Subject: Enclosed robot cell for finishing watch cases

Hello,

We build special machines for watch-case workshops, where edges are still deburred, brushed and polished by hand. We want to offer an enclosed robotic machining cell that does this work, and expect to sell six a year.

The cases are stainless steel, 42 mm across and 12 mm high, with a 28 mm bore, and weigh 55 g. Each is deburred, brushed coarse and fine, polished and blown clean. The operator loads two separate batches of at least ten cases without entering the enclosure. Samples and rework come out at the front in at least five separate lots, unmarked, while the cell runs. Everything the operator uses should be within a few steps.

Some buyers will fit their own tools, so the arm needs an ISO 9409-1-31.5-4-M5 flange and must carry 5 kg there. It must wipe clean of polishing paste. Our fitters must be able to repair it with gears, motors and bearings from open catalogues.

The closed cell may take 3.0 by 4.0 m of floor, with a 1.5 m aisle along one long side. Ducts hang at 2.5 m. The goods door is 2.0 m wide and 2.3 m high, and the floor allows 1,100 kg in all. Each site has 400 V three-phase at 16 A, of which the cell may draw 4.5 kW, air at 6 bar, and two 80 mm extraction hoses from above, each drawing 0.09 m³/s. Our 27-inch panel PC has a VESA 100 mount. EN ISO 10218-2 and EN 60204-1 apply.

Parts and labour should stay under 90,000 euros a cell, with at most 15,000 euros of one-off tooling.

We have general machining, sheet metal, welding, plastics, printing and electronics shops, and regular suppliers for castings, forgings, mouldings, extrusions, heat treatment, coating and automation parts.

Kind regards

## Design

**Getting two batches within one arm's reach**

The goods door decides the first thing. A booth with cabinets attached is wider than 2.0 m, so I split the cell into three frames: a booth and two loading cabinets, bolted together on site.

For the layout I first try a straight front, with the door between the cabinets. The tray centres then lie 768 mm to either side of the arm, and the outer nests 768 + 135 = 903 mm. That is too far for an arm of sensible size. So I set the cabinets against two walls at right angles and cut off the booth's corner between them for the door. The operator stands in the V, with both drawers, the door and the screen around him.

Each drawer holds a tray with 12 nests. It opens 450 mm, which brings every nest out in front of the cabinet. When it is shut, a shuttle carries the tray 500 mm into the booth. Without the shuttle the left tray's centre would stay about 1,150 mm from the arm. A rodless air cylinder of 18 mm bore gives 254 mm² × 0.6 N/mm² = 152 N. Tray, carrier and cases weigh about 8 kg, so even lifting them would take only 78 N.

The farthest nest is now 755 mm from the arm's axis. With the tool pointing down, the wrist stands 152 mm above the shoulder joint, so the arm must reach √(755² + 152²) = 770 mm. Two links of 350 mm fall short. I take 400 and 450 mm.

A booth that cleared every pose of this arm would need about 2.1 m of width and would miss the goods door. I make it 1,680 by 2,360 mm and let the controller's safe zones keep the arm off the panes and roof.

**An arm that fitters can open**

A bought arm would save design work, but its joint modules are usually the maker's own, which the customer rules out. I build six axes from catalogue strain wave units, servo motors, bearings and brakes.

The worst case is 5 kg at the flange with the arm level and stretched. With estimated link masses, the second axis must hold 9.81 × (5 × 0.92 + 1.5 × 0.88 + 4.5 × 0.70 + 7 × 0.45 + 6 × 0.20) = 132 Nm. A 1.9 Nm motor through 100:1 at 72 % gives 136 Nm (ratings here are rounded down), and the reducer allows 204 Nm at peak. The 2 Nm brake holds 200 Nm through the same ratio.

- **J1** carries no weight in turning. Its 178 Nm peak accelerates about 9.3 kg m² at 19 rad/s², so it shares J2's drive size, at 80:1.
- **J3** needs 49 Nm, and a 0.9 Nm motor at 100:1 gives 64 Nm. That smaller drive would fail at J2.
- **J4** uses the small drive at 50:1, for 32 Nm. A brush that grabs with 60 N at the fingertips, 0.2 m out, asks for 12 Nm.
- **J5** sees 25 N × 0.2 m = 5 Nm when a brush runs at its motor's rating, against 7.7 Nm rated. A grab asks 12 Nm of its 19 Nm peak.
- **J6** sees 60 N × 21 mm = 1.3 Nm, against 4 Nm rated.

Two cartridge sizes therefore serve four joints. Each is built on the bench and screwed into its casting. Absolute discs on rotor and output save homing.

For J5, a motor in line with its reducer would end 44 + 58 = 102 mm from the arm's middle, where the forearm is only 61 mm to a side. I put both wrist motors inside the forearm and drive the wrist by toothed belts, with mitre gears for J6.

One loom runs through the hollow joints, whose narrowest bore is 15 mm, so nothing hangs outside between foot and forearm. Beyond it two short leads lie outside: one loops across the wrist, and one runs along the gripper.

The five large links are sand cast in A356, heat treated to T6 and then milled. Six sets a year and the tooling limit rule out die casting, and milling such hollow shapes from solid wastes metal and hours. Casting asks for draft, and for openings through which the cores are supported and cleared. Most of those openings become cartridge seats or service openings, and gasketed covers and one rubber plug close the latter. The three sculpted covers are printed in ASA, which needs no mould.

**Holding and finishing a case**

The outside of the case is what gets finished, so the gripper holds it from within. Two fingers spread four rubber-sleeved pegs in the 28 mm bore. Each jaw pushes with 180 N, and its two pegs wedge at 45°, so each peg presses with 180 / (2 × cos 45°) = 127 N. At a friction of 0.4, four pegs hold about 200 N of pull and, at 14 mm radius, 2.8 Nm. A grabbing brush gives 60 N and 1.3 Nm. Together those ask up to 60 + 1.3 / 0.014 = 153 N of the 200 N; how far paste lowers the friction is to be tested.

The arm takes the case to fixed tools: a burr in a spindle, two 100 mm brushes and a 230 mm polishing wheel. Carrying the tools to the case would put motors of several kilograms on the wrist. The wheels turn at 2,800 rpm, or 47 Hz. Each pedestal stands over a steel column of its own down to the floor, and I estimate its rocking at 70 Hz, to be tested.

Hoods round the brushes and the polishing wheel lead to two 80 mm stubs on the roof. In the 76 mm bore, 0.09 m³/s moves at 20 m/s; handbooks ask about 18 to 20 m/s for grinding dust.

**Frame, table and windows**

The lower frames are welded from 60 × 60 × 2 mm S235 tube, cheap to saw and needing no tooling. The table is 12 mm aluminium. In steel it would weigh 236 kg more, too much where the floor limit may leave only 165 kg. The arm is bolted through it into a steel plate on its own 80 mm column.

Above the table I use 40 mm aluminium profile, screwed together. Its slots hold the panes, so there are no glazing frames to make. The booth's panes are 8 mm polycarbonate, clear but for two opaque ones at the rear, one of them in the service door. A case thrown from the polishing wheel leaves at up to 34 m/s with 0.5 × 0.055 × 34² = 32 J. Polycarbonate yields where acrylic splinters, and it weighs half as much as glass.

**Samples without opening the booth**

The arm drops samples and rework into a plastic chute through the table. Four 45° ramps, 75 mm apart, break the fall, and foam mats line the six bins on a carousel below. The bins are taken out through a recess under the door. A hand can reach the carousel, so it runs on 24 V and stalls at 10 Nm / 0.155 m = 65 N on a bin's inner wall. Whether that can hurt a trapped hand belongs in the risk assessment.

**Supply, guarding and assembly**

The robot controller draws 3.6 A, the wheels and spindle 5.5 A and the 24 V supply 1.2 A: 10.3 A in all. A safety controller reads both stop buttons and the locks on two doors and two drawers. In normal use a door opens only when the wheels and the spindle stand still, a drawer only when its shuttle is home.

The frames are drilled, welded and coated first. Controls, carousel, table, process units and arm follow, then posts, panes and roof. The cabinets, the operator's controls, the cables and most of the lower panels come last. A 1.09 m wide service door behind the wheels gives access for changing them.

**Check against the brief**

- **Floor and height:** met. 2.65 by 3.24 m, of 3.0 by 4.0 m, over feet, knobs and main switch; 2.27 m, of 2.5 m, to the top of the signal tower. The service door swings into the aisle; the operator's V opens away from it and needs free access of its own. With a right cabinet of 1.13 m and the main switch on the far end, the cell would be 3.63 m long and leave only 4.0 − 3.63 = 0.37 m past its end. So the right cabinet is 0.82 m wide like the left one, and the main switch is on the aisle side. That leaves a way of 4.0 − 3.24 = 0.76 m from the aisle into the V, where ISO 14122-2 asks at least 0.6 m.
- **Goods door:** met. The booth is 1.83 m wide over its main switch and 2.06 m high with the tower off, for an opening of 2.0 by 2.3 m.
- **Mass:** to be weighed. I estimate 830 to 935 kg.
- **Finishing steps:** a burr, two brushes, a polishing wheel and an air nozzle cover all five; the finish is to be tested.
- **Batches and lots:** met, with two trays of 12 for ten cases each, and six bins for five lots.
- **Within a few steps:** met for daily work: the drawers' handles are 1.4 m apart, with the door, bins and screen close by. The main switch is round on the aisle side, at the far corner. The customer must say whether operators use it; if so, it has to move into the V.
- **Unmarked samples:** to be tested, as is whether a case can jam in the 49 mm beside each ramp. The mats don't keep a case from striking those already in its bin, so the bins still need something soft between cases.
- **5 kg at the flange:** to be tested. On estimated link masses J2 has only 4 Nm to spare, and a 5 kg tool whose centre lies 80 mm beyond the flange uses that up. So J2 needs a stronger drive, sized on weighed links. At the fingertips the wrist bears about 3 kg.
- **Flange and VESA 100:** both hole patterns met. A tool's spigot may enter the flange's recess by 4 mm at most, because screw heads lie below; buyers' tools must be checked for that.
- **Wiping clean:** partly met. The castings are smooth and painted, but the covers' sunk screw holes and bare leads at wrist and gripper would hold paste. Smooth sleeves now cover the leads. A sealant that can be picked out again must fill the holes once the covers are on; it isn't in the model yet. The plugs at the leads' ends can still hold some and need smooth boots, and whether the wrist's loop bends freely in its sleeve is to be tested.
- **Repair:** missed. Gears, motors and bearings are catalogue parts, but stators and some bearings are bonded in, so those repairs mean exchanging the piece they sit in too. The stators must be clamped instead, and those bearings, the rotors' magnets and the brake and encoder discs that shut each rotor in must be set in a compound that a puller can break. How hard the clamps must press, and how much each bond must carry and still let go, is to be worked out.
- **Supply:** 16 A met. All ratings together make 2.5 + 0.74 + 0.55 + 0.8 + 0.18 = 4.8 kW, before the wheel motors' losses. That is over 4.5 kW, so the controller must run burr, brushes and polishing wheel in turn, never together. Then it is 2.5 + 0.8 + 0.18 = 3.5 kW at most, plus losses, to be measured.
- **Air and extraction:** connections met, dust capture to be tested. The burr has no hood. It needs one, branched off the brushes' hose, and the air this leaves for the brushes is to be worked out.
- **Standards:** to be assessed on the first cell, including whether the sheet in the service door, right behind the wheels, stops a thrown case. I can't count on PVC for that, so both opaque sheets are 8 mm polycarbonate too.
- **Cost and tooling:** not costed. Sand castings, printed covers, stock tube and profile, and two shared drive sizes serve them. Quotes, including those for the castings' patterns, must be held against 90,000 and 15,000 euros before release.

One weakness remains in use. The shuttle's slot into the booth is 430 by 57 mm, so an open drawer counts as an open guard and stops the arm. Loading interrupts work.

The model that follows doesn't have the clamped stators, the breakable bonds and the other changes named above yet. I hold back its release until they are in.

design.py (build123d, millimetres) builds the pieces and their assembly, and ends with product, the parts list, where each made piece names the folder of its shop programs. Its other words: bodies: what moves as one, the first standing still; joins: how the copies of a body hold; joints: a tree, each at 0 in the pose drawn; stops: copies that meet at the end of a range; couples: gears, screws, belts and cables; order: each copy with the way it comes from, and how far; show: about six seconds of the product at work; yearly: how many are made in a year; spec: the ratings, loads, sizes and flows of such a product; drives: what moves each axis; tools: tool points with their payload; harnesses: wires and cables with their ends, holds and runs, cut to length; tolerances: datums, sizes and fits that matter, by piece. Part 1 of 6:

FILE: design.py
"""Enclosed robotic machining cell: a six-axis arm in a glazed booth, with two drawer cabinets and a sorting carousel."""

import math
from bisect import bisect
from contextlib import contextmanager
from functools import cache
from itertools import accumulate
from typing import NamedTuple

from build123d import *


# ---------------------------------------------------------------- sizes of the arm
POSE = (-38, -14, 135, 0, 59, 0)  # from the arm pointing straight up
LIMITS = ((-180, 180), (-127.5, 127.5), (-152.5, 152.5), (-270, 270), (-122.5, 132.5), (-270, 270))
SHOULDER_HEIGHT, UPPER_ARM, FOREARM, SIDE_OFFSET, FLANGE = 375, 400, 450, 20, 70
CAST_WALL, COVER_WALL = 7, 2.5
GASKET_SHEET, FOAM_SHEET, GASKET = 1.2, 1.5, 1  # rubber and foam as cut, and both as squeezed
SLIP = 0.04  # play of a pilot
DIAMOND_SHANK, DIAMOND_HEAD, DIAMOND_LAND = 6, 6, 1.5  # the pin beside a pilot


class Cartridge(NamedTuple):
    """Diameters of a hollow joint drive, the length of its stator, the number of its screws, and the circle and size of its output's screws."""
    flange: float
    circle: float
    can: float
    stator: float
    magnet: float
    flexspline: float
    output: float
    mouth: float
    stack: float
    screws: int
    hub: float
    bolt: int

    @property
    def back(self):
        return -self.stack - 14


LARGE = Cartridge(107, 96, 84, 76, 47, 62, 85, 110, 40, 8, 50, 6)  # J1 and J2
SMALL = Cartridge(97, 86, 76, 70, 43, 52, 75, 100, 24, 6, 46, 5)  # J3 and J4
SHIELD_AT, SPLINE_AT, ROLLER_AT, HEADS_AT, ROLLER_END, SEAL_AT, MOUTH, LINK_AT, OUTPUT_AT = 4, 9, 17, 22, 28, 29, 36, 37, 40  # over the seat
SEAT_WALL, HUB_WALL, HUB_PAD, HUB_BORE, HUB_SPOT = 10, 13, 15, 36, 62
HUB_PILOT = OUTPUT_AT - LINK_AT
SHAFT_BORE, BEARING_SEAT, TUBE_D, TUBE_BORE = 20, 37.02, 19, 16
BUSH_SEAT, BUSH_LENGTH, BUSH_PRESS = 17, 9, 0.08  # the cable mouth in its tube
SHAFT_NOSE, SHAFT_SEAL, SHIELD_BORE, SHIELD_FLOOR, SPRING_ROOM = 22, 4, 33, 7.4, 1.5
SCALE_D, SCALE_GAP, SCALE_THICK = 34.5, 1.4, 1.5  # the encoders' nonius discs; the gap is from the board
BRAKE_D, BRAKE_LENGTH, BRAKE_CIRCLE, BOARD_GAP, BOARD, LEAD_AT, TIE_POST = 68, 16, 58, 24, 1.6, 30, 25

FOOT_SIDE, FOOT_HEIGHT, FOOT_SEAT, FOOT_BOLTS, FOOT_RELIEF = 200, 18, 17, 160, 80
BASE_HEIGHT, BASE_LOW_D, BASE_TOP_D, BASE_BORE = 244, 188, 178, 150
BASE_LOW_WALL, BASE_TOP_WALL = 14, 11  # it thickens toward the foot, from which the casting is fed
PORT_FACE, PORT_WALL, PORT_AT, PORT_PLATE, PORT_WINDOW = 112, 12, 95, (136, 116), (104, 84)
POWER_SOCKET_AT, BUS_SOCKET_AT, HUB_BOARD_AT, HUB_BOARD = 28, -6, -34, (32, 78)  # up from the plate's middle

BALL_D, BARREL_D, SHOULDER_FACE = 168, 156, 96
SHOULDER_FOOT = BASE_HEIGHT + 1 - SHOULDER_HEIGHT
DOME_TILT, DOME_AT, DOME_BORE, DOME_CIRCLE = 30, 42, 116, 129

ARM_THICK, ARM_PARTING, CAP_D, CAP_BORE, CAP_CIRCLE, ELBOW_BARREL_D = 74, 37, 114, 84, 99, 124
UPPER_ROWS = [(x, -half, half, 4, ARM_THICK - 2, 4, ARM_PARTING) for x, half in ((-84, 84), (14, 84), (130, 73), (260, 65), (385, 70), (470, 70))]
UPPER_ENDS = dict(start=(84, "z"), end=(70, "z"))

ELBOW_FACE, ELBOW_LENGTH, ELBOW_SEAM, ELBOW_STEP = SHOULDER_FACE - SIDE_OFFSET, 175, 46, 112
ELBOW_ROWS = [(-130, -67, 70, -66, 66, 3, 0), (0, -69, 72, -70, 70, 3, 0), (75, -66, 70, -67, 67, 3, 0), (140, -60, 60, -60, 60, 2.2, 0), (ELBOW_LENGTH, -59, 59, -59, 59, 2, 0)]
ELBOW_ENDS = dict(start=(55, "dome"))
ELBOW_WINDOW = (-58, 102, 76)  # from, to, across

WRIST_AT, FORK_ROOT, FORK_GAP, FOREARM_SEAM, FOREARM_STEP, ROOT_BORE = FOREARM - ELBOW_LENGTH - 1, 184, 59, 40, 48, 57
FOREARM_ROWS = [(0, -59, 59, -59, 59, 2, 0), (50, -60, 60, -54, 54, 3.3, 0), (110, -61, 61, -51, 51, 4, 0), (190, -61, 61, -46, 46, 4, 0), (262, -61, 61, -41, 41, 4, 0), (WRIST_AT + 41, -61, 61, -41, 41, 4, 0)]
FOREARM_ENDS = dict(end=(41, "y"))
FOREARM_ROOM = [(HUB_PAD, -42, 42, -48, 48, 2.6, 0), (44, -33, 33, -46, 46, 4, 0), (110, -33, 33, -44, 44, 5, 0), (FORK_ROOT - CAST_WALL, -33, 33, -39, 39, 5, 0)]
PULLEY_TEETH, BELT_PITCH, PULLEY_D, PULLEY_AT = 24, 3, 22.2, 47
BEND_BELT, TWIST_BELT = 330, 444  # pitch lengths
BEND_SPAN, TWIST_SPAN = ((belt - PULLEY_TEETH * BELT_PITCH) / 2 for belt in (BEND_BELT, TWIST_BELT))
FOREARM_WINDOW = (58, 174, 54)
SERVO_D, SERVO_LENGTH, MOTOR_PLATE = 50, 58, 3
CHEEK_BORE, CHEEK_SEAT, MINI_D, MINI_FLANGE, MINI_LENGTH, MINI_CIRCLE, MINI_OUTPUT, MINI_HUB = 42, 37, 55, 7, 25, 49, 30, 13
WRIST_D, WRIST_BORE, NOSE_AT, TRUNNION_AT, TRUNNION_D, TRUNNION_CIRCLE, WRIST_WEB = 56, 24, 37, 22, 41, 33, 14.5
WRIST_SEAT = CHEEK_SEAT + MINI_FLANGE - MINI_LENGTH
MITRE_TEETH = 20  # module 1
SHAFT_FLAT, INPUT_COLLAR, PIN_DEPTH = 0.5, 4, 4
PIN_TIGHT, PIN_FREE = 2.98, 3.02  # holes of the wrist's dowels
CARRIER_D, CARRIER_FLANGE, CARRIER_CIRCLE = 46, (60, 3), 53  # holds the wrist's floating bearing
TOOL_CIRCLE, TOOL_PILOT, TOOL_RECESS, RECESS_DEPTH = 31.5, 40, 20, 4  # ISO 9409-1-31.5-4-M5
RECESS_FLOOR, SPIGOT = RECESS_DEPTH + 1.7, 2.5  # the flange's own button heads lie below that depth; how far a mate enters
TOOL_POSITION = 0.02  # the zone in which a tool face's pilot and pin hole lie
SLIP_RING, ADAPTER, GRIPPER, JAW, JAW_AT, JAW_TRAVEL, FINGER = 26, 10, 55, 8, 15, 6, 32

# ---------------------------------------------------------------- sizes of the cell
# The plan is turned 45 degrees: its x runs along the right wing and its y along the left wing, from the corner that the door cuts off.
BOOTH_X, BOOTH_Y, CORNER_CUT, HEIGHT = 1680, 2360, 540, 2000
HALF_FRONT = CORNER_CUT / math.sqrt(2)
TUBE, TUBE_WALL, COLUMN, LEG_END, FOOT_PLATE, FRAME_TOP, TABLE_THICK = 60, 2, 80, 80, 8, 928, 12
TABLE = FRAME_TOP + TABLE_THICK
BOOTH_RAIL, CABINET_RAIL, RECESS_RAIL = 210, 175, 445  # middles of the lower rails
HOLD_DOWN, STRIP = 90, 45  # from a leg to a sill's screw; filler beside the front legs
RIVET_HOLE = 9  # for M6 rivet nuts and studs
EDGE_BREAK = 0.4  # on both sides of the plates that a hand meets; drawn square
PANEL, PANEL_FLANGE, PANEL_GAP, TAB, TAB_HOLE = 2, 26, 2, 80, 52
FRONT_PANEL, FRONT_PANEL_SCREWS, UPPER_FRONT, LOWER_FRONT = 694, 672, (622, 872), (245, 453)

PROFILE, SLOT, SLOT_FLOOR, HEAD_SEAT, PANE, PANE_GRIP = 40, 8.6, 7.75, 4, 8, 11.75  # a pane has 1 of play in all, for warmth and tolerances
MID = PROFILE / 2
HEADER, SILL = HEIGHT - MID, TABLE + MID
GLAZED = (TABLE + PROFILE, HEIGHT - PROFILE)
REAR_MULLIONS, END_MULLION, WING_MULLION, SHORT_MULLION, GREY_FROM = (620, 1200), 680, 750, 1490, 280  # each along its side
BRACE, BRACE_ANGLE, ROOF = 660, 31, 2
DOOR_WIDTH, DOOR_LOW, DOOR_HIGH, DOOR_SWING, HINGES_AT, KNOB_AT, LOCK_AT = 664, 958, 1952, 110, (1120, 1790), 1520, 1575
DOOR_GAP, DOOR_STOP_AT = 4, 1320
LAMP_LENGTH, LAMP_AT, TOWER_AT = 860, (-205, 520), (70, 680)
CLIP_PITCH, CLAMPS_AT, HANGER_AT, LID_BUFFERS_AT = 310, (1390, 1885), 1670, (485, 550)


class Cabinet(NamedTuple):
    """Width of the front, depth, corner and turn in the plan, the way to the booth along the front, and the gap to it."""
    name: str
    width: float
    depth: float
    corner: tuple
    spin: float
    inward: int

    @property
    def gap(self):
        return -self.corner[0] - self.width if self.inward > 0 else -self.corner[1]

    @property
    def links(self):
        """Where it is bolted to the booth, from its front."""
        return 200, self.depth / 2, self.depth - 200

    def along_wing(self, y):
        return BOOTH_Y - self.corner[1] - y if self.inward > 0 else self.corner[0] + y


LEFT = Cabinet("Left", 820, 1210, (-850, 655), 0, 1)
RIGHT = Cabinet("Right", 820, 870, (560, -20), -90, -1)
CASE_TOP, CASE_RAIL, DRAWER_LOW, TOP_BAR_AT, DRAWER_GAP, HANDLE = 1325, 1140, 1165, 62, 4, 200
WING_RAIL = CASE_TOP - MID
PAN, PAN_TOP, PAN_FLANGE, PAN_FROM_SIDE, SLIDE, SLIDE_DROP, DRAWER_TRAVEL = (620, 600), 1210, 46, 386, 13, 23, 450
SHUTTLE_AT, SHUTTLE_TRAVEL, GUIDE_SPAN, GUIDE_HEIGHT, CARRIER, TRAY, PASSAGE = 260, 500, 300, 28, 10, (300, 400, 15), (430, 1228)
BLANK_D, BLANK_BORE, BLANK_HEIGHT, NEST_D, NEST_DEPTH = 42, 28, 12, 43, 5
MONITOR, MONITOR_AT, CONSOLE, CONSOLE_AT = (650, 336, 45), (392, 1603), (280, 100, 78), (650, 1020)

ARM_AT, STAND_PLATE = (880, 880), (280, 12)
CAROUSEL_AT, CAROUSEL_D, CAROUSEL_LEVEL, CAROUSEL_TURN, BINS, BIN, BIN_CIRCLE = 270, 700, 484, 22, 6, (170, 160, 115), 480
GUARD_AT, GUARD_BRACKETS, GUARD, BRACKET = 690, 340, 10, 3
CHUTE_AT, CHUTE_D, CHUTE_END, CHUTE_FLANGE, PIPE_FLANGE = 490, 80, 630, 8, (126, 104, 12)
RAMP_TURNS, RAMP, RAMP_PITCH = (0, 180, 90, 270), 27, 75  # turned so that no part falls straight through
HOME_RADIUS, HOME_TAB_AT, HOME_TAB, HOME_GAP = 185, 450, 4, 1.5  # the carousel's reference sensor
NEST_BAR, NEST_BAR_AT, BAR_FEET, BAR_FOOT = (640, 40, 20), (55, 370), (-290, -165, 85, 285), (60, 40, 35)
SPINDLE_STAND_AT, POLISHER_AT, PEDESTAL, PEDESTAL_PLATE = (850, 1600), (1290, 1500), 400, 8
PEDESTAL_TOP = PEDESTAL + 2 * PEDESTAL_PLATE
BRUSH_MOTORS, SPINDLE_AT, MOTOR_LENGTH, MOTOR_AXIS, HOOD_D, HOOD_BORE, HOOD_WALL, HOOD_WIDTH = 160, (-110, -150), 240, 63, 270, 258, 2, 100
BRUSH_HOOD, BRUSH_HOOD_AT, BRUSH_HOOD_FLOOR, BRUSH_PORT, HOOD_POST_AT, STUB = (290, 125, 93), 52.5, 255, (66, 55), 95, 60
UNIT_COLUMN = (120, 120, 3)  # one under each pedestal
CABLE_HOLES = {"arm": (686, 686), "units": (1100, 1780), "booth": (120, 600), "air": (880, 420), "lock": (1580, 1260)}
REJECTS_AT, KEYBOARD_AT, PENDANT_AT = (1270, 730), (620, 470), (690, 230)
COIL_AT, COIL_RADIUS, COIL_TURNS = (410, 850), 280, 3  # the pendant's lead lies in loops on the left cabinet
GROMMET, AIR_AT, EARTH_AT = 50, 300, 600
SHELF, SHELF_AT, SHELF_SPAN, SHELF_BEAMS = (680, 840, 6), 430, 600, (1180, 1960)
BOX, BOX_AT, BOX_WALL, BOX_BOLTS = (1000, 400, 230), (1390, 1770), 1.5, (140, 200)  # the control box; its bolts count from its back
TABLE_SEAM = (330, 1150, 1450)  # screws along the tables' seam

YELLOW, BLUE, WHITE, DARK = "#f7c200 paint", "#1c2c96 paint", "#ecece8 paint", "#34363b paint"
ALLOY, STEEL, SHEET_ALLOY = "aluminium 6061-T6", "mild steel S235", "aluminium 5052-H32"
PITCH = {3: 0.5, 4: 0.7, 5: 0.8, 6: 1, 8: 1.25, 10: 1.5, 16: 2}
HEADS = {"Cap": ("ISO4762", {3: (5.5, 3, 2.5), 4: (7, 4, 3), 5: (8.5, 5, 4), 6: (10, 6, 5), 8: (13, 8, 6), 10: (16, 10, 8)}),
         "Button": ("ISO7380", {3: (5.7, 1.65, 2), 4: (7.6, 2.2, 2.5), 5: (9.5, 2.75, 3), 6: (10.5, 3.3, 4), 8: (14, 4.4, 5)})}  # across, high, key

# ---------------------------------------------------------------- features
PX, NX, PY, NY, PZ, NZ = (1, 0, 0), (-1, 0, 0), (0, 1, 0), (0, -1, 0), (0, 0, 1), (0, 0, -1)
FACING = {PX: Rot(0, 90, 0), NX: Rot(0, -90, 0), PY: Rot(-90, 0, 0), NY: Rot(90, 0, 0), PZ: Rot(0, 0, 0), NZ: Rot(180, 0, 0)}
HERE = Location()
PIECES = {}


class Drilled(NamedTuple):
    """A hole that goes in against the z axis of its place. Kinds: through, flat, ream, tap, blind tap, channel tap."""
    place: Location
    d: float
    depth: float
    kind: str
    pitch: float


def title(function):
    return function.__name__.removeprefix("make_").replace("_", " ").capitalize()


def made(material, finish, **more):
    def listed(function):
        PIECES[title(function)] = {"folder": function.__name__.removeprefix("make_"), "material": material, "finish": finish, **more}
        return function
    return listed


def bought(name, finish=None, grams=None, **more):
    def listed(function):
        PIECES[title(function)] = {key: value for key, value in dict(bought=name, finish=finish, grams=grams, **more).items() if value}
        return function
    return listed


def male(d, start, end, pitch=None):
    return {"male": True, "d": d, "pitch": pitch or PITCH[d], "from": [0, 0, start], "to": [0, 0, end]}


def at(x=0, y=0, z=0, way=PZ, spin=0):
    """A place whose z axis points that way."""
    return Pos(x, y, z) * FACING[way] * Rot(0, 0, spin)


def point(place, x=0, y=0, z=0):
    return [round(v, 3) for v in (place * Pos(x, y, z)).position]


def heading(place, way=PZ):
    return [round(v, 6) for v in (place * Pos(*way)).position - place.position]


def polar(radius, angle):
    return radius * math.cos(math.radians(angle)), radius * math.sin(math.radians(angle))


def ring(d, count, z=0, start=0, way=PZ):
    return [at(*polar(d / 2, start + 360 * k / count), z, way) for k in range(count)]


def grid(dx, dy, z=0, way=PZ):
    return [at(x, y, z, way) for x in sorted({-dx / 2, dx / 2}) for y in sorted({-dy / 2, dy / 2})]


def within(frame, places):
    return [frame * place for place in places]


def lifted(places, by):
    return [place * Pos(0, 0, by) for place in places]


def block(x0, x1, y0, y1, z0, z1):
    return Solid.make_box(abs(x1 - x0), abs(y1 - y0), abs(z1 - z0), Plane((min(x0, x1), min(y0, y1), min(z0, z1))))


def rod(d, z0, z1, place=HERE):
    return place * Solid.make_cylinder(d / 2, abs(z1 - z0), Plane((0, 0, min(z0, z1))))


def cone(d0, d1, z0, z1, place=HERE):
    return place * Solid.make_cone(d0 / 2, d1 / 2, z1 - z0, Plane((0, 0, z0)))


def prism(corners, z0, z1, place=HERE):
    return place * Solid.extrude(Face(Wire.make_polygon([(x, y, z0) for x, y in corners])), (0, 0, z1 - z0))


def hexagon(flats, z0, z1, place=HERE):
    return prism([polar(flats / math.sqrt(3), 60 * k) for k in range(6)], z0, z1, place)


def slab(length, width, radius, z0, z1, place=HERE, taper=0):
    """A rounded rectangle, or a slot if the radius is half the width, extruded from z0 to z1."""
    with BuildPart() as part:
        with BuildSketch(Plane.XY.offset(z0)):
            SlotOverall(length, width) if 2 * radius == width else RectangleRounded(length, width, radius)
        extrude(amount=z1 - z0, taper=taper)
    return place * part.part.solid()


def cut(*solids):
    add(list(solids), mode=Mode.SUBTRACT)


def drill(part, places, d, depth, kind="through", pitch=None):
    """Cuts holes and notes them on the piece. A blind thread is drilled three pitches deeper."""
    tool = rod(d, -depth, 0)
    if kind == "blind tap":
        core, end = d - PITCH[d], depth + 3 * PITCH[d]
        tool = spun([(0, 0.2), (d, 0.2), (d, -depth), (core, -depth), (core, -end), (0, -end - 0.3 * core)])
    cut(*(place * tool for place in places))
    note(part, holes=[*notes(part).get("holes", []), *(Drilled(place, d, depth, kind, pitch or PITCH.get(d)) for place in places)])


def notes(part):
    return vars(part).setdefault("shop_notes", {})


def note(part, **facts):
    notes(part).update(facts)


def done(part):
    """The finished solid, with what the shop needs to know of its features."""
    piece = part.part
    piece.notes = {"holes": [], **notes(part)}
    return piece


def broken(corners):
    """Corners (diameter, z, chamfer) as (radius, z) points, each chamfer drawn out."""
    points, out = [Vector(c[0] / 2, c[1]) for c in corners], []
    for k, corner in enumerate(corners):
        near = (points[k - 1], points[(k + 1) % len(points)])
        out += [points[k] + (p - points[k]).normalized() * corner[2] for p in near] if len(corner) > 2 else [points[k]]
    return [(p.X, p.Y) for p in out]


def spun(corners, place=HERE, crown=None):
    """A solid of revolution about z. With crown, the first side is an arc of that radius."""
    points = broken(corners)
    with BuildPart() as part:
        with BuildSketch(Plane.XZ):
            with BuildLine():
                if crown:
                    RadiusArc(points[0], points[1], crown)
                Polyline(*points[bool(crown):], points[0])
            make_face()
        revolve(axis=Axis.Z)
    return place * part.part.solid()


def turn(part, corners, crown=None):
    add(spun(corners, crown=crown))
    note(part, contour=broken(corners), crown=crown)


def turned(corners):
    with BuildPart() as part:
        turn(part, corners)
    return done(part)


def sleeve(outer, bore, z0, z1):
    return turned([(bore, z1), (outer, z1), (outer, z0), (bore, z0)])


def plate(part, outline, thickness):
    """Sheet or plate, cut to a sketch."""
    extrude(outline, amount=thickness, dir=PZ)
    note(part, outline=outline.faces()[0], thickness=thickness, flanges=[])


def flange(part, start, end, height, holes=(), bend=1):
    """Folds a flange up from the edge start-end of a plate, which has the metal on its left.
    holes: (from the start, height, diameter); bend: the inside radius, in thicknesses."""
    t, start, along = notes(part)["thickness"], Vector(start), Vector(end) - Vector(start)
    out, r = along.normalized().cross(Vector(PZ)), bend * t
    with BuildSketch(Plane(start, x_dir=out, z_dir=-along)) as section:
        with Locations((0, r + t)):
            Circle(r + t)
            Circle(r, mode=Mode.SUBTRACT)
        Rectangle(r + t, r + t, align=Align.MIN, mode=Mode.INTERSECT)
        with Locations((r, r + t)):
            Rectangle(t, height - r - t, align=Align.MIN)
    leg = Solid.extrude(section.sketch.face(), along)
    for u, z, d in holes:
        leg -= rod(d, 0, 3 * t, Plane(start + along.normalized() * u + Vector(0, 0, z), z_dir=out).location)
    add(leg)
    notes(part)["flanges"].append((start, Vector(end), height, holes, r))


def blank(length, width, radius=0, holes=(), windows=()):
    """A centred rectangle with holes (places, diameter) and windows (x, y, length, width)."""
    with BuildSketch() as sketch:
        RectangleRounded(length, width, radius) if radius else Rectangle(length, width)
        for places, d in holes:
            with Locations(*((p.position.X, p.position.Y) for p in places)):
                Circle(d / 2, mode=Mode.SUBTRACT)
        for x, y, a, b in windows:
            with Locations((x, y)):
                RectangleRounded(a, b, 2, mode=Mode.SUBTRACT)
    return sketch.sketch


def flat(outline, thickness):
    with BuildPart() as part:
        plate(part, outline, thickness)
    return done(part)


# ---------------------------------------------------------------- sculpted bodies
def section(x, y0, y1, z0, z1, n, mid, slope):
    """The outline across X at x. n: 2 an ellipse, 6 nearly square. Both halves lean in from mid by slope, the draft."""
    y, half, edges = (y0 + y1) / 2, (y1 - y0) / 2, []
    for high in (z1 - mid, z0 - mid):
        lean = min(slope * abs(high), 0.6 * half)
        turns = [k * math.pi / 400 for k in range(401)]
        rise = [abs(math.sin(t)) ** (2 / n) if 0 < k < 400 else 0 for k, t in enumerate(turns)]
        fine = [Vector(x, y + (half - lean * r) * math.copysign(abs(math.cos(t)) ** (2 / n), math.cos(t)), mid + high * r) for t, r in zip(turns, rise)]
        run = [0, *accumulate((b - a).length for a, b in zip(fine, fine[1:]))]
        spots = [(bisect(run, s := run[-1] * k / 12) - 1, s) for k in range(1, 12)]
        points = [fine[0], *(fine[i] + (fine[i + 1] - fine[i]) * ((s - run[i]) / (run[i + 1] - run[i])) for i, s in spots), fine[-1]]
        ways = [Vector(0, -lean, way * high).normalized() * (run[-1] / 12) for way in (1, -1)]
        edges.append(Edge.make_spline(points, ways, parameters=list(range(13)), scale=False))
    return Wire(edges)


def rounded(row, depth, how):
    """Rows that close an end over depth: a "dome", or a barrel about "y" or "z"."""
    x, y0, y1, z0, z1, n, mid = row
    y, out = (y0 + y1) / 2, []
    for f in (0.12, 0.2, 0.3, 0.4, 0.5, 0.6, 0.7, 0.8, 0.87, 0.93, 0.97, 0.99, 1):
        fy, fz = {"dome": (f, f), "y": (1, f), "z": (f, 1 - (1 - f) ** 4 * 1.3)}[how]
        out.append((x + depth * (1 - math.sqrt(1 - f * f)), y + (y0 - y) * fy, y + (y1 - y) * fy, mid + (z0 - mid) * fz, mid + (z1 - mid) * fz, n, mid))
    return out


def even(rows):
    """Rows at even steps, on curves that pass through the given ones and never overshoot them."""
    steps = [math.hypot(b[0] - a[0], max(abs(v - u) for u, v in zip(a[1:5], b[1:5]))) for a, b in zip(rows, rows[1:])]
    rates = [[(v - u) / h for u, v in zip(a, b)] for a, b, h in zip(rows, rows[1:], steps)]
    slopes = [rates[0], *([2 * p * q / (p + q) if p * q > 0 else 0 for p, q in zip(a, b)] for a, b in zip(rates, rates[1:])), rates[-1]]
    out, count = [], min(max(round(sum(steps) / 15), 20), 40)
    for i in range(count):
        s, k = i * sum(steps) / (count - 1), 0
        while k < len(steps) - 1 and s > steps[k]:
            s, k = s - steps[k], k + 1
        t, h = s / steps[k], steps[k]
        out.append([(1 + 2 * t) * (1 - t) ** 2 * a + t * (1 - t) ** 2 * h * p + t * t * (3 - 2 * t) * b + t * t * (t - 1) * h * q for a, b, p, q in zip(rows[k], rows[k + 1], slopes[k], slopes[k + 1])])
    return out


def body(rows, wall=0, start=None, end=None, draft=1.5):
    """A smooth solid along X through rows (x, y0, y1, z0, z1, n, mid); with wall, the room inside it."""
    beside = lambda rows: [(rows[max(k - 1, 0)], rows[min(k + 1, len(rows) - 1)]) for k in range(len(rows))]
    rows = [(r[0], *(r[i] + wall * math.hypot(1, (b[i] - a[i]) / (b[0] - a[0])) * (1 if i % 2 else -1) for i in range(1, 5)), *r[5:]) for r, (a, b) in zip(rows, beside(rows))]
    for way, how in ((1, start), (-1, end)):
        if how:
            first, *rest = rows[::way]
            rows = (rounded((first[0] + way * wall, *first[1:]), way * (how[0] - wall), how[1]) + rest)[::way]
    rows = even(rows)
    steep = [min(math.hypot(1, max(abs(b[1] - a[1]), abs(b[2] - a[2])) / (b[0] - a[0])), 4) for a, b in beside(rows)]
    return Solid.make_loft([section(*r, math.tan(math.radians(draft)) * s) for r, s in zip(rows, steep)])


def relief(x0, x1, y0, y1):
    """A gap through a casting along z, drafted both ways from the parting."""
    def rim(z):
        grown = abs(z) * math.tan(math.radians(1.5))
        outline = Wire.make_rect(x1 - x0 + 2 * grown, y1 - y0 + 2 * grown)
        return Pos((x0 + x1) / 2, (y0 + y1) / 2, z) * Face(outline).fillet_2d(6 + grown, outline.vertices()).outer_wire()
    return Solid.make_loft([rim(-80), rim(0.3), rim(80)], ruled=True)


# ---------------------------------------------------------------- standard parts
def make_screw(head, d, length):
    across, high, key = HEADS[head][1][d]
    top = [(across, high, 0.1 * d)] if head == "Cap" else [(0.65 * across, high), (0.9 * across, 0.45 * high), (across, 0.15 * high)]
    with BuildPart() as part:
        turn(part, [(0, high), *top, (across, 0), (d, 0), (d, -length, 0.1 * d), (0, -length)])
        cut(hexagon(key, 0.45 * high, high))
    return done(part)


def screw(head, d, length):
    name = f"{head} screw M{d}x{length}"
    PIECES[name] = {"bought": f"{HEADS[head][0]} M{d}x{length}"}
    return name


def nut(d, flats, height):
    with BuildPart() as part:
        add(hexagon(flats, 0, height))
        cut(rod(d, 0, height))
    return done(part)


def nyloc(d, flats, height, top):
    with BuildPart() as part:
        add([hexagon(flats, 0, height), cone(0.94 * flats, 0.8 * flats, height, top)])
        cut(rod(d, 0, top))
    return done(part)


@bought("ISO10511 M3")
def make_post_nut():
    return nyloc(3, 5.5, 2.4, 4)


@bought("ISO7040 M6")
def make_locking_nut():
    return nyloc(6, 10, 5.2, 7)


@bought("ISO7040 M16")
def make_wheel_nut():
    return nyloc(16, 24, 14.8, 19.6)


@bought("CLINCH M4")
def make_clinch_nut():
    return turned([(4, 2), (7.9, 2), (7.9, 0), (5.4, 0), (5.4, -0.9), (4, -0.9)])


def spacer(length):
    with BuildPart() as part:
        add([hexagon(5.5, 0, length), rod(3, -6, 0)])
        drill(part, [at(z=length)], 3, 6, "tap")
    return done(part)


@bought("hex spacer M3x25 male-female", "nickel", 4, threads=[male(3, 0, -6)])
def make_tie_post():
    return spacer(TIE_POST)


@bought("hex spacer M3x10 male-female", "nickel", 2, threads=[male(3, 0, -6)])
def make_board_spacer():
    return spacer(10)


@bought("ISO4026 M3x6")
def make_set_screw():
    with BuildPart() as part:
        turn(part, [(0, 0), (3, 0), (3, -6, 0.4), (0, -6)])
        cut(hexagon(1.5, -2, 0))
    return done(part)


WASHER = 1.6


@bought("large washer 6.4x18x1.6, ISO 7093", "zinc steel", 3)
def make_washer():
    return sleeve(18, 6.4, 0, WASHER)


@bought("earth stud M6x8 with captive toothed lock washer", "brass", 5, threads=[male(6, 0, -7)])
def make_earth_stud():
    with BuildPart() as part:
        add([rod(6, -7, 0), rod(11, 0, 1), hexagon(10, 1, 5)])
    return done(part)


@bought("ISO2338 5x12")
def make_dowel():
    return turned([(0, 12), (5, 12, 0.5), (5, 0, 0.5), (0, 0)])  # ground m6, so 0.004 to 0.012 over; drawn at its nominal size


@bought("diamond locating pin 5x12, press-fit shank p6, hardened and ground", "steel", 1.6)
def make_diamond_pin():
    """Clocks a piece that a pilot centres. Its two lands lie on x, and are set square to the line to the pilot's axis."""
    land, end = DIAMOND_LAND / 2, DIAMOND_SHANK + DIAMOND_HEAD
    corner, slope = math.sqrt(2.5 ** 2 - land ** 2), math.tan(math.radians(30))
    flanks = [(x, land + (corner - abs(x)) * slope) for x in (-3, 0, 3)]
    with BuildPart() as part:
        turn(part, [(0, end), (5, end, 0.5), (5, DIAMOND_SHANK), (5.02, DIAMOND_SHANK), (5.02, 0, 0.5), (0, 0)])
        cut(*(prism([*flanks, (3, 3), (-3, 3)], DIAMOND_SHANK, end, at(spin=spin)) for spin in (0, 180)))
    return done(part)


@bought("ISO2338 3x8")
def make_wrist_dowel():
    return turned([(0, 8), (3, 8, 0.3), (3, 0, 0.3), (0, 0)])


EARTH_PILLAR = 12


@bought("earth pillar M4x12 with terminal screw and toothed lock washers", "brass", 6, threads=[male(4, 0, -8)])
def make_earth_pillar():
    with BuildPart() as part:
        add([rod(4, -8, EARTH_PILLAR + 1), hexagon(7, 0, EARTH_PILLAR), hexagon(7, EARTH_PILLAR + 1, EARTH_PILLAR + 4)])
    return done(part)


# ---------------------------------------------------------------- joint cartridges; z = 0 is the seat in the casting
def cartridge_screws(size, z):
    return ring(size.circle, size.screws, z, 180 / size.screws)


def hub_screws(size, z, way=PZ):
    return ring(size.hub, 6, z, way=way)


def hub_dowel(size, z, way=PZ):
    return at(0, -size.hub / 2, z, way)


def hub_post(size, z, way=PZ):
    return at(0, size.hub / 2, z, way)


def hub_earth(z, way=PZ):
    return at(*polar(LARGE.hub / 2, 150), z, way)


BRAKE_SCREWS, BOARD_SCREWS = ring(BRAKE_CIRCLE, 3, start=45), ring(BRAKE_CIRCLE, 3, start=75)


def motor_housing(size):
    s = size.stack
    with BuildPart() as part:
        turn(part, [(size.stator + SLIP, SHIELD_AT, 0.5), (size.flange, SHIELD_AT, 0.5), (size.flange, 0, 0.5), (size.can - SLIP, 0), (size.can - SLIP, -SEAT_WALL), (size.can - 1, -SEAT_WALL - 1),
                    (size.can - 1, size.back, 1), (30, size.back, 0.5), (30, -s - 11 - SPRING_ROOM), (BEARING_SEAT, -s - 11 - SPRING_ROOM), (BEARING_SEAT, -s - 4, 0.5), (size.stator - 2, -s - 4), (size.stator - 2, -s), (size.stator + SLIP, -s)])
        drill(part, cartridge_screws(size, SHIELD_AT), 5.5, SHIELD_AT)
        drill(part, within(at(z=size.back, way=NZ), BRAKE_SCREWS), 3, 10, "tap")
        drill(part, [at(LEAD_AT, 0, size.back, NZ)], 10.5, 14, "flat")
    return done(part)


def end_shield(size):
    with BuildPart() as part:
        turn(part, [(size.flexspline + 12, SPLINE_AT, 0.3), (size.flange, SPLINE_AT, 0.5), (size.flange, SHIELD_AT, 0.5), (size.stator, SHIELD_AT), (size.stator, 1, 0.5), (42, 1), (42, -3, 0.5),
                    (BEARING_SEAT, -3, 0.5), (BEARING_SEAT, SHIELD_AT), (SHIELD_BORE, SHIELD_AT), (SHIELD_BORE, SHIELD_FLOOR, 0.3), (size.flexspline + 12, SHIELD_FLOOR)])
        drill(part, cartridge_screws(size, SPLINE_AT), 5.5, SPLINE_AT - SHIELD_AT)
    return done(part)


def rotor_shaft(size):
    s, back, tip = size.stack, size.back, ROLLER_END - 0.5
    return turned([(SHAFT_BORE, tip), (SHAFT_NOSE, tip, 0.4), (SHAFT_NOSE, ROLLER_AT), (24.03, ROLLER_AT, 0.5), (24.03, SPLINE_AT), (25.01, SPLINE_AT), (25.01, -3), (28, -3, 0.3), (28, 3 - s), (31, 3 - s), (31, -s), (28, -s), (28, -s - 4, 0.3),
                   (25.01, -s - 4), (25.01, back - 2), (24 - SLIP, back - 2), (24 - SLIP, back - 17), (23, back - 17), (23, back - 21, 0.3), (SHAFT_BORE, back - 21, 0.3)])


def stator(size):
    s, bore = size.stack, size.magnet + 1
    with BuildPart() as part:
        turn(part, [(bore + 3, 0, 1.5), (size.stator - 4, 0, 1.5), (size.stator - 4, -4), (size.stator, -4), (size.stator, -s), (bore + 3, -s, 1.5), (bore + 3, 3 - s), (bore, 3 - s), (bore, -4), (bore + 3, -4)])
        add(block(LEAD_AT - 3.5, LEAD_AT + 3.5, -3.5, 3.5, -s, size.back - BOARD_GAP - 4))  # sleeved leads and their socket
    return done(part)


def magnet_ring(size):
    return sleeve(size.magnet, 28 + SLIP, 3 - size.stack, -4)


def circular_spline(size):
    with BuildPart() as part:
        pilot = size.flexspline + 12 - SLIP
        turn(part, [(size.flexspline + 0.4, ROLLER_AT), (size.flange, ROLLER_AT), (size.flange, SPLINE_AT), (pilot, SPLINE_AT), (pilot, SPLINE_AT - 1.5), (size.flexspline + 0.4, SPLINE_AT - 1.5)])
        drill(part, cartridge_screws(size, ROLLER_AT), 5.5, ROLLER_AT - SPLINE_AT)
    return done(part)


def raceway(d):
    middle = (ROLLER_AT + ROLLER_END) / 2
    return [(d, middle - 3), (d - 6, middle), (d, middle + 3)]


def roller_ring(size):
    with BuildPart() as part:
        bore = size.output + 0.1
        turn(part, [(bore, ROLLER_END), (size.flange, ROLLER_END), (size.flange, ROLLER_AT), (bore, ROLLER_AT), *raceway(bore)])
        drill(part, cartridge_screws(size, ROLLER_END), 9, ROLLER_END - HEADS_AT, "flat")
        drill(part, cartridge_screws(size, HEADS_AT), 5.5, HEADS_AT - ROLLER_AT)
    return done(part)


def output_ring(size):
    with BuildPart() as part:
        turn(part, [(TUBE_D, OUTPUT_AT), (size.output, OUTPUT_AT, 0.8), *raceway(size.output)[::-1], (size.output, ROLLER_AT + 0.5), (size.flexspline + 4, ROLLER_AT + 0.5), (size.flexspline + 4, ROLLER_END), (TUBE_D, ROLLER_END)])
        drill(part, hub_screws(size, OUTPUT_AT), size.bolt, 11.5, "tap")
        drill(part, [hub_dowel(size, OUTPUT_AT)], 5, DIAMOND_SHANK, "flat")
    return done(part)


def flexspline(size):
    d, bore, boss = size.flexspline, SHAFT_NOSE + 6, ROLLER_END - SHAFT_SEAL
    return turned([(bore, ROLLER_END), (d, ROLLER_END, 1), (d, SPLINE_AT), (d - 1.6, SPLINE_AT), (d - 1.6, ROLLER_END - 1, 0.6), (36, ROLLER_END - 1), (36, boss), (bore, boss)])


def shaft_seal(shaft, bore, back, way):
    """Free sizes. Its back lies at that height, and its lip looks that way, toward the grease."""
    rim, lip = bore + 0.2, shaft - 0.5
    corners = [(shaft + 0.8, 0), (rim, 0), (rim, SHAFT_SEAL), (bore - 1.6, SHAFT_SEAL), (bore - 1.6, 1.2), (shaft + 2.6, 1.2), (shaft + 1.6, SHAFT_SEAL - 0.4), (lip, SHAFT_SEAL - 0.4), (lip, SHAFT_SEAL - 1)]
    return turned([(d, back + way * z) for d, z in corners])


def nose_seal():
    return shaft_seal(SHAFT_NOSE, SHAFT_NOSE + 6, ROLLER_END, -1)


def wave_generator(size):
    d = size.flexspline - 1.8
    return turned([(24, ROLLER_AT), (31, ROLLER_AT), (31, ROLLER_AT - 4), (d - 12, ROLLER_AT - 4), (d - 12, ROLLER_AT), (d, ROLLER_AT, 0.5), (d, SPLINE_AT, 0.5), (24, SPLINE_AT)])


REDUCER = "strain wave reducer unit size {}, hollow, with crossed roller bearing and shaft seal"
MOTOR_76 = "frameless servo motor 76x36 mm, 600 W, 400 V, 1.9 Nm, 1.8 A"
MOTOR_70 = "frameless servo motor 70x20 mm, 280 W, 400 V, 0.9 Nm, 1 A"


@made(ALLOY, "aluminium")
def make_large_motor_housing():
    return motor_housing(LARGE)


@made(ALLOY, "aluminium")
def make_large_end_shield():
    return end_shield(LARGE)


@made("steel C45", "steel")
def make_large_rotor_shaft():
    return rotor_shaft(LARGE)


@bought(MOTOR_76, "copper", 650)
def make_large_stator():
    return stator(LARGE)


@bought(MOTOR_76, "nickel", 270)
def make_large_magnet_ring():
    return magnet_ring(LARGE)


@bought(REDUCER.format(25), "steel", 350)
def make_large_circular_spline():
    return circular_spline(LARGE)


@bought(REDUCER.format(25), "steel", 260)
def make_large_roller_ring():
    return roller_ring(LARGE)


@bought(REDUCER.format(25), "steel", 620)
def make_large_output_ring():
    return output_ring(LARGE)


@bought(REDUCER.format(25), "steel", 45)
def make_large_flexspline():
    return flexspline(LARGE)


@bought(REDUCER.format(25), "steel", 100)
def make_large_wave_generator():
    return wave_generator(LARGE)


@bought(REDUCER.format(25), "black rubber", 2, material="rubber NBR")
def make_large_nose_seal():
    return nose_seal()


@made(ALLOY, "aluminium")
def make_small_motor_housing():
    return motor_housing(SMALL)


@made(ALLOY, "aluminium")
def make_small_end_shield():
    return end_shield(SMALL)


@made("steel C45", "steel")
def make_small_rotor_shaft():
    return rotor_shaft(SMALL)


@bought(MOTOR_70, "copper", 330)
def make_small_stator():
    return stator(SMALL)


@bought(MOTOR_70, "nickel", 105)
def make_small_magnet_ring():
    return magnet_ring(SMALL)


@bought(REDUCER.format(20), "steel", 315)
def make_small_circular_spline():
    return circular_spline(SMALL)


@bought(REDUCER.format(20), "steel", 235)
def make_small_roller_ring():
    return roller_ring(SMALL)


@bought(REDUCER.format(20), "steel", 490)
def make_small_output_ring():
    return output_ring(SMALL)


@bought(REDUCER.format(20), "steel", 35)
def make_small_flexspline():
    return flexspline(SMALL)


@bought(REDUCER.format(20), "steel", 65)
def make_small_wave_generator():
    return wave_generator(SMALL)


@bought(REDUCER.format(20), "black rubber", 2, material="rubber NBR")
def make_small_nose_seal():
    return nose_seal()


@bought("BEARING 6805")
def make_rotor_bearing_inner():
    return turned([(25, 7), (28.8, 7), (28.8, 4.5), (30.8, 3.5), (28.8, 2.5), (28.8, 0), (25, 0)])


@bought("BEARING 6805")
def make_rotor_bearing_outer():
    return turned([(28.9, 7), (37, 7, 0.3), (37, 0, 0.3), (28.9, 0), (28.9, 2.5), (30.9, 3.5), (28.9, 4.5)])


@bought("radial shaft seal 25x33x4", "black rubber", 3, material="rubber NBR")
def make_shield_seal():
    return shaft_seal(25, SHIELD_BORE, SHIELD_AT + 0.2, 1)


@bought("wave spring for a 37 mm bearing seat, 3 waves, 40 N", "steel", 1, material="spring steel", flexible=True)
def make_preload_spring():
    """Bent 0.3 higher than its room."""
    strip, steps = 0.4, 36
    rise = (SPRING_ROOM + 0.3 - strip) / 2
    rims = [Edge.make_spline([(*polar(d / 2, 360 * k / steps), rise * (1 - math.cos(6 * math.pi * k / steps))) for k in range(steps)], periodic=True) for d in (30.5, 36.5)]
    with BuildPart() as part:
        add(Solid.extrude(Face.make_surface_from_curves(*rims), (0, 0, strip)))
    return done(part)


BRAKE = "spring-applied holding brake 24 V 6 W, 2 Nm, hollow, with encoder mount"
LEAD_NOTCH = (LEAD_AT - 4.5, BRAKE_D, -5, 5)


@bought(BRAKE, "blackened steel", 260)
def make_brake():
    with BuildPart() as part:
        turn(part, [(30, BRAKE_LENGTH), (BRAKE_D, BRAKE_LENGTH, 0.5), (BRAKE_D, 0), (34, 0), (34, 1.8), (49, 1.8), (49, 5.2), (30, 5.2)])
        add([rod(6, BRAKE_LENGTH, BOARD_GAP, place) for place in BOARD_SCREWS])
        cut(block(*LEAD_NOTCH, 0, BRAKE_LENGTH))
        drill(part, lifted(BRAKE_SCREWS, BRAKE_LENGTH), 3.4, BRAKE_LENGTH)
        drill(part, lifted(BOARD_SCREWS, BOARD_GAP), 3, 7, "tap")
    return done(part)


@bought(BRAKE, "steel", 30)
def make_brake_disc():
    return turned([(24, 12), (29, 12), (29, 5), (48, 5), (48, 2), (24, 2)])


ROTOR_SCALE, OUTPUT_SCALE = BOARD_GAP - SCALE_GAP, BOARD_GAP + BOARD + SCALE_GAP  # their faces, on either side of the board
TUBE_END = OUTPUT_SCALE + 4


@bought("magnetic nonius disc 34.5 mm, 32 pole pairs, on a hub of bore 23", "dark grey plastic", 9)
def make_encoder_ring():
    return turned([(SHAFT_BORE, ROTOR_SCALE), (SCALE_D, ROTOR_SCALE), (SCALE_D, 19.5), (27, 19.5), (27, 17), (23 + SLIP, 17), (23 + SLIP, 21), (SHAFT_BORE, 21)])


@bought("magnetic nonius disc 34.5 mm, 32 pole pairs, bore 18.8", "dark grey plastic", 6)
def make_output_scale():
    return sleeve(SCALE_D, TUBE_D - 0.2 + SLIP, OUTPUT_SCALE, OUTPUT_SCALE + SCALE_THICK)


@made("acetal (POM)", "white plastic")
def make_cable_mouth():
    """Covers the cable tube's end, where the loom turns aside. It is pressed into the bore, so that heat tightens it."""
    spigot, low, top = BUSH_SEAT + BUSH_PRESS, TUBE_END - BUSH_LENGTH, TUBE_END + 3
    return turned([(TUBE_BORE + 4, top), (25, top, 1), (25, TUBE_END), (spigot, TUBE_END), (spigot, low, 0.3), (TUBE_BORE - 1, low, 0.3), (TUBE_BORE - 1, top - 2.4), (TUBE_BORE + 0.4, top - 0.7)])


@made("FR4", "green")
def make_encoder_board():
    with BuildSketch() as outline:
        Circle(BRAKE_D / 2)
        Circle(TUBE_D / 2 + 1, mode=Mode.SUBTRACT)
        with Locations((LEAD_NOTCH[0] + 10, -3.5)):
            RectangleRounded(20, 17, 1, mode=Mode.SUBTRACT)
        with Locations((BRAKE_D / 2, 5.5)):
            Rectangle(BRAKE_D, 3, mode=Mode.SUBTRACT)  # the board comes off the loom through this slit
        with Locations(*BOARD_SCREWS):
            Circle(1.6, mode=Mode.SUBTRACT)
    return flat(outline.sketch, BOARD)


def cable_tube(size):
    end = size.back - TUBE_END
    floor = end + BUSH_LENGTH + 0.5
    return turned([(TUBE_BORE, OUTPUT_AT + 3, 1.5), (26, OUTPUT_AT + 3, 0.5), (26, OUTPUT_AT), (TUBE_D + SLIP, OUTPUT_AT), (TUBE_D + SLIP, ROLLER_END), (TUBE_D - 0.2, ROLLER_END - 1), (TUBE_D - 0.2, end, 0.3),
                   (BUSH_SEAT, end, 0.2), (BUSH_SEAT, floor), (TUBE_BORE, floor + 0.5)])


@made(ALLOY, "aluminium")
def make_large_cable_tube():
    return cable_tube(LARGE)


@made(ALLOY, "aluminium")
def make_small_cable_tube():
    return cable_tube(SMALL)


def lip_seal(size):
    rim, lip = size.mouth + 0.3, size.output - 0.8  # free sizes
    return turned([(size.output + 3, MOUTH), (rim, MOUTH), (rim, SEAL_AT, 0.3), (size.mouth - 5, SEAL_AT), (size.mouth - 5, MOUTH - 2), (size.output + 6, MOUTH - 2), (size.output + 4, SEAL_AT + 1), (lip, SEAL_AT + 1), (lip, SEAL_AT + 2)])


@bought("radial shaft seal 85x110x7", "black rubber", 45, material="rubber NBR")
def make_large_seal():
    return lip_seal(LARGE)


@bought("radial shaft seal 75x100x7", "black rubber", 40, material="rubber NBR")
def make_small_seal():
    return lip_seal(SMALL)


# ---------------------------------------------------------------- castings and covers
# The castings are solution treated and aged to T6 before they are milled.
def seat_room(size, seat, stock=0):
    """The stepped bore that takes a cartridge, or its core."""
    return spun([(0, MOUTH + 1), (size.flange + 1 - 2 * stock, MOUTH + 1), (size.flange + 1 - 2 * stock, stock), (size.can - 2 * stock, stock), (size.can - 2 * stock, -SEAT_WALL - 2), (0, -SEAT_WALL - 2)], seat)


def bore_seat(part, size, seat):
    cut(seat_room(size, seat))
    cut(spun([(0, MOUTH + 1), (size.mouth + 3, MOUTH + 1), (size.mouth, MOUTH - 0.5), (size.mouth, SEAL_AT), (0, SEAL_AT)], seat))
    drill(part, within(seat, cartridge_screws(size, 0)), 5, SEAT_WALL, "tap")


def bore_hub(part, size, face):
    """The wall by which a link is screwed to a cartridge's output; z of face points into the link."""
    pilot = size.output + SLIP
    cut(spun([(0, -1), (pilot + 3, -1), (pilot, 0.5), (pilot, HUB_PILOT), (HUB_BORE, HUB_PILOT), (HUB_BORE, HUB_WALL), (HUB_SPOT, HUB_WALL), (HUB_SPOT, HUB_PAD + 1), (0, HUB_PAD + 1)], face))
    depth = HUB_WALL - HUB_PILOT
    drill(part, within(face, hub_screws(size, HUB_PILOT, NZ)), round(1.1 * size.bolt, 1), depth)
    drill(part, [face * hub_dowel(size, HUB_PILOT, NZ)], 5.02, depth, "ream")
    drill(part, [face * hub_post(size, HUB_PILOT, NZ)], 3, depth, "tap")


BASE_SEAT = at(z=BASE_HEIGHT - MOUTH)
PORT = at(-PORT_FACE, 0, PORT_AT, NX)  # x points up
PORT_SCREWS = [*grid(PORT_PLATE[0] - 16, PORT_PLATE[1] - 16), *grid(0, PORT_PLATE[1] - 16)]
BASE_EARTH = PORT * at(10 - PORT_AT, 45)
FOOT_RELIEFS = grid(FOOT_BOLTS, FOOT_SIDE + 22)


def port_boss(inset, front):
    """The box for the connectors, drafted from the foot up."""
    def rim(z, lean):
        outline = Wire.make_rect(front + lean, PORT_PLATE[1] + 12 + 2 * (lean - inset))
        return Pos(-(front + lean) / 2, 0, z) * Face(outline).fillet_2d(5, outline.vertices()).outer_wire()
    low, high = (14, PORT_AT + 66) if inset else (0, PORT_AT + 74)
    boss = Solid.make_loft([rim(low, 0 if inset else 3), rim(high, 0)], ruled=True)
    return boss.fillet(4, boss.edges().group_by(Axis.Z)[-1])


def base_outside():
    with BuildPart() as part:
        add(slab(FOOT_SIDE, FOOT_SIDE, 20, 0, FOOT_HEIGHT, taper=2))
        add(cone(BASE_LOW_D, BASE_TOP_D, FOOT_HEIGHT - 1, BASE_HEIGHT))
        fillet([e for e in part.edges().filter_by(GeomType.CIRCLE) if e.radius > 80 and abs(e.arc_center.Z - FOOT_HEIGHT) < 0.1], 4)
        add(port_boss(0, PORT_FACE + 2))
    return part.part


def base_room():
    top = BASE_HEIGHT - MOUTH - SEAT_WALL
    room = spun([(0, top), (124, top, 3), (124, BASE_HEIGHT - 10, 4), (BASE_TOP_D - 2 * BASE_TOP_WALL, BASE_HEIGHT - 10, 4), (BASE_LOW_D - 2 * BASE_LOW_WALL, 26), (BASE_BORE, 12), (BASE_BORE, -1), (0, -1)])
    return room + port_boss(8, PORT_FACE - PORT_WALL)


@made("aluminium A356", YELLOW)
def make_base():
    with BuildPart() as part:
        add(base_outside())
        cut(base_room(), block(-PORT_FACE - 20, -PORT_FACE, -100, 100, 0, BASE_HEIGHT))
        cut(slab(*PORT_WINDOW, 10, -PORT_WALL - 1, 1, PORT), *(rod(FOOT_RELIEF, FOOT_SEAT, FOOT_SEAT + 6, place) for place in FOOT_RELIEFS))
        bore_seat(part, LARGE, BASE_SEAT)
        drill(part, grid(FOOT_BOLTS, FOOT_BOLTS, 0, NZ), 11, FOOT_SEAT)
        drill(part, within(PORT, PORT_SCREWS), 4, 8, "blind tap")
        drill(part, [BASE_EARTH], 6, 8, "blind tap")
    return done(part)


POWER_SCREWS = within(at(POWER_SOCKET_AT), grid(32, 83))
SOCKET_PITCH = 1.5  # M16x1.5, EN 60423
HUB_SCREWS = grid(HUB_BOARD[0] - 8, HUB_BOARD[1] - 8)


@made(SHEET_ALLOY, DARK)
def make_connector_plate():
    with BuildPart() as part:
        plate(part, blank(*PORT_PLATE, 6, [(PORT_SCREWS, 4.5), ([at(BUS_SOCKET_AT)], 13)], [(POWER_SOCKET_AT, 0, 35, 65)]), 6)
        drill(part, lifted(POWER_SCREWS, 6), 4, 6, "tap")
        drill(part, lifted(within(at(HUB_BOARD_AT), HUB_SCREWS), 6), 3, 6, "tap")
        drill(part, [at(BUS_SOCKET_AT, 0, 6)], 16, 6, "tap", SOCKET_PITCH)
    return done(part)


@made("rubber NBR", "black rubber")
def make_plate_gasket():
    return flat(blank(*PORT_PLATE, 6, [(PORT_SCREWS, 4.5)], [(0, 0, PORT_WINDOW[0] + 4, PORT_WINDOW[1] + 6)]), GASKET_SHEET)


@bought("heavy-duty bulkhead socket size 10B, 24 crimp contacts, 400 V 16 A", "grey paint", 160)
def make_power_socket():
    with BuildPart() as part:
        add([slab(43, 93, 4, 0, 4), slab(43, 73, 4, 4, 26), slab(34, 64, 3, -12, 0)])
        cut(*(block(-12.5, 12.5, side * 35.9, side * 37, 9.5, 14) for side in (-1, 1)))
        drill(part, grid(32, 83, 4), 4.5, 4)
    return done(part)

@bought("heavy-duty hood size 10B with 24-pin insert and two latches", "#b4b6bc paint", 190)
def make_power_plug():
    with BuildPart() as part:
        add([slab(43, 73, 6, 0, 50, taper=4), hexagon(27, 50, 58), rod(24, 58, 68)])
        latch = [(30, 24), (37.6, 24), (37.6, -16), (36.8, -16), (36, -13), (36, -12), (36.6, -12), (36.6, 18), (30, 18)]
        add([prism(latch, -12, 12, Rot(0, 0, spin) * at(way=PX, spin=90)) for spin in (0, 180)])
    return done(part)


@bought("M12 panel socket, 17 pins, M16x1.5 thread", "nickel", 20, threads=[male(16, 0, -8, SOCKET_PITCH)])
def make_bus_socket():
    with BuildPart() as part:
        add([rod(16, -8, 0), hexagon(19, 0, 4), rod(12, 4, 15)])
    return done(part)


@made("FR4", "green")
def make_hub_board():
    return flat(blank(*HUB_BOARD, 4, [(HUB_SCREWS, 3.2)]), BOARD)


SHOULDER_SEAT = at(0, MOUTH - SHOULDER_FACE, 0, NY)
SHOULDER_HUB = at(z=SHOULDER_FOOT)
DOME = Rot(-DOME_TILT, 0, 0) * at(z=DOME_AT)
DOME_SCREWS = ring(DOME_CIRCLE, 4, start=45)
SHOULDER_EARTH = SHOULDER_HUB * at(*polar(58, 60))  # under the dome's bore and clear of J2's cartridge


def capsule(ball, foot, z):
    return spun([(0, ball / 2), (2 * polar(ball / 2, 2)[0], polar(ball / 2, 2)[1]), (foot, z), (0, z)], Rot(0, 0, 90), crown=ball / 2)


def shoulder_outside():
    with BuildPart() as part:
        add(capsule(BALL_D, BASE_TOP_D, SHOULDER_FOOT))
        add(cone(BARREL_D - 22, BARREL_D, 0, SHOULDER_FACE, at(way=NY, spin=270)))
        fillet(part.edges().filter_by(GeomType.BSPLINE), 14)
    return part.part


def shoulder_room():
    room = capsule(BALL_D - 2 * CAST_WALL, BASE_TOP_D - 2 * CAST_WALL - 1, SHOULDER_FOOT + HUB_PAD)
    room = room.fillet(8, room.edges().group_by(Axis.Z)[0])
    room = room - rod(LARGE.mouth + 14, -SEAT_WALL, MOUTH, SHOULDER_SEAT) - rod(BALL_D, -12, 60, DOME)
    return room + rod(DOME_BORE, -16, 6, DOME)


@made("aluminium A356", YELLOW)
def make_shoulder():
    with BuildPart() as part:
        add(shoulder_outside())
        cut(rod(200, 0, 60, DOME))
        cut(shoulder_room())
        bore_seat(part, LARGE, SHOULDER_SEAT)
        bore_hub(part, LARGE, SHOULDER_HUB)
        drill(part, [SHOULDER_EARTH * at(way=NZ)], 4, HUB_PAD, "tap")
        drill(part, within(DOME, DOME_SCREWS), 4, 8, "blind tap")
    return done(part)


def rim_of_ball(height):
    return 2 * math.sqrt((BALL_D / 2) ** 2 - height ** 2)


@made(ALLOY, YELLOW)
def make_shoulder_dome():
    high = BALL_D / 2 - DOME_AT - GASKET
    with BuildPart() as part:
        turn(part, [(0, high), (rim_of_ball(DOME_AT + GASKET + 1.5), 1.5), (rim_of_ball(DOME_AT + GASKET + 1.5), 0), (DOME_BORE - 3, 0), (DOME_BORE - 3, -8, 1), (DOME_BORE - 13, -8, 0.5), (DOME_BORE - 13, 16), (70, 28), (36, 34), (0, 34)], BALL_D / 2)
        drill(part, lifted(DOME_SCREWS, 17), 8, 13, "flat")
        drill(part, lifted(DOME_SCREWS, 4), 4.5, 4)
    return done(part)


def ring_gasket(outer, bore, screws):
    with BuildSketch() as outline:
        Circle(outer / 2)
        Circle(bore / 2, mode=Mode.SUBTRACT)
        with Locations(*screws):
            Circle(2.25, mode=Mode.SUBTRACT)
    return flat(outline.sketch, GASKET_SHEET)


@made("rubber NBR", "black rubber")
def make_dome_gasket():
    return ring_gasket(142, DOME_BORE, DOME_SCREWS)


ARM_HUBS = (at(), at(UPPER_ARM))
CAP_SCREWS = ring(CAP_CIRCLE, 4, start=45)


def upper_arm_outside(stock=0):
    with BuildPart() as part:
        add(body(UPPER_ROWS, **UPPER_ENDS))
        for hub, d in zip(ARM_HUBS, (BARREL_D, ELBOW_BARREL_D)):
            add(cone(d - 0.1 * stock, d + 3, -stock, 30, hub))
            add(cone(CAP_D + 3, CAP_D - 0.1 * stock, ARM_THICK - 30, ARM_THICK + stock, hub))
    return part.part


def upper_arm_room():
    with BuildPart() as part:
        add(body(UPPER_ROWS, CAST_WALL, **UPPER_ENDS))
        for hub in ARM_HUBS:
            cut(cone(110, 84, 0, HUB_PAD, hub), cone(CAP_D - 4, CAP_D + 16, ARM_THICK - 14, ARM_THICK, hub))
            add(rod(CAP_BORE, ARM_PARTING + 5, ARM_THICK + 1, hub))
    return part.part


@made("aluminium A356", YELLOW)
def make_upper_arm():
    with BuildPart() as part:
        add(upper_arm_outside())
        cut(upper_arm_room())
        for hub, size in zip(ARM_HUBS, (LARGE, SMALL)):
            bore_hub(part, size, hub)
            drill(part, within(hub, lifted(CAP_SCREWS, ARM_THICK)), 4, 8, "blind tap")
        drill(part, [hub_earth(HUB_PILOT, NZ)], 4, HUB_WALL - HUB_PILOT, "tap")
    return done(part)


@made(ALLOY, YELLOW)
def make_arm_cap():
    with BuildPart() as part:
        turn(part, [(0, 9), (CAP_D - 3, 5), (CAP_D, 3.5), (CAP_D, 0), (CAP_BORE - 3, 0), (CAP_BORE - 3, -6, 1), (CAP_BORE - 13, -6, 0.5), (CAP_BORE - 13, 3), (0, 3)], 390)
        drill(part, lifted(CAP_SCREWS, 7), 8, 5, "flat")
        drill(part, lifted(CAP_SCREWS, 2), 4.5, 2)
    return done(part)


@made("rubber NBR", "black rubber")
def make_cap_gasket():
    return ring_gasket(CAP_D - 1, CAP_BORE, CAP_SCREWS)


ELBOW_SEATS = (at(0, MOUTH - ELBOW_FACE, 0, NY), at(ELBOW_LENGTH - MOUTH, 0, 0, PX, 90))
ELBOW_SIDE = at(0, ELBOW_SEAM, 0, PY)
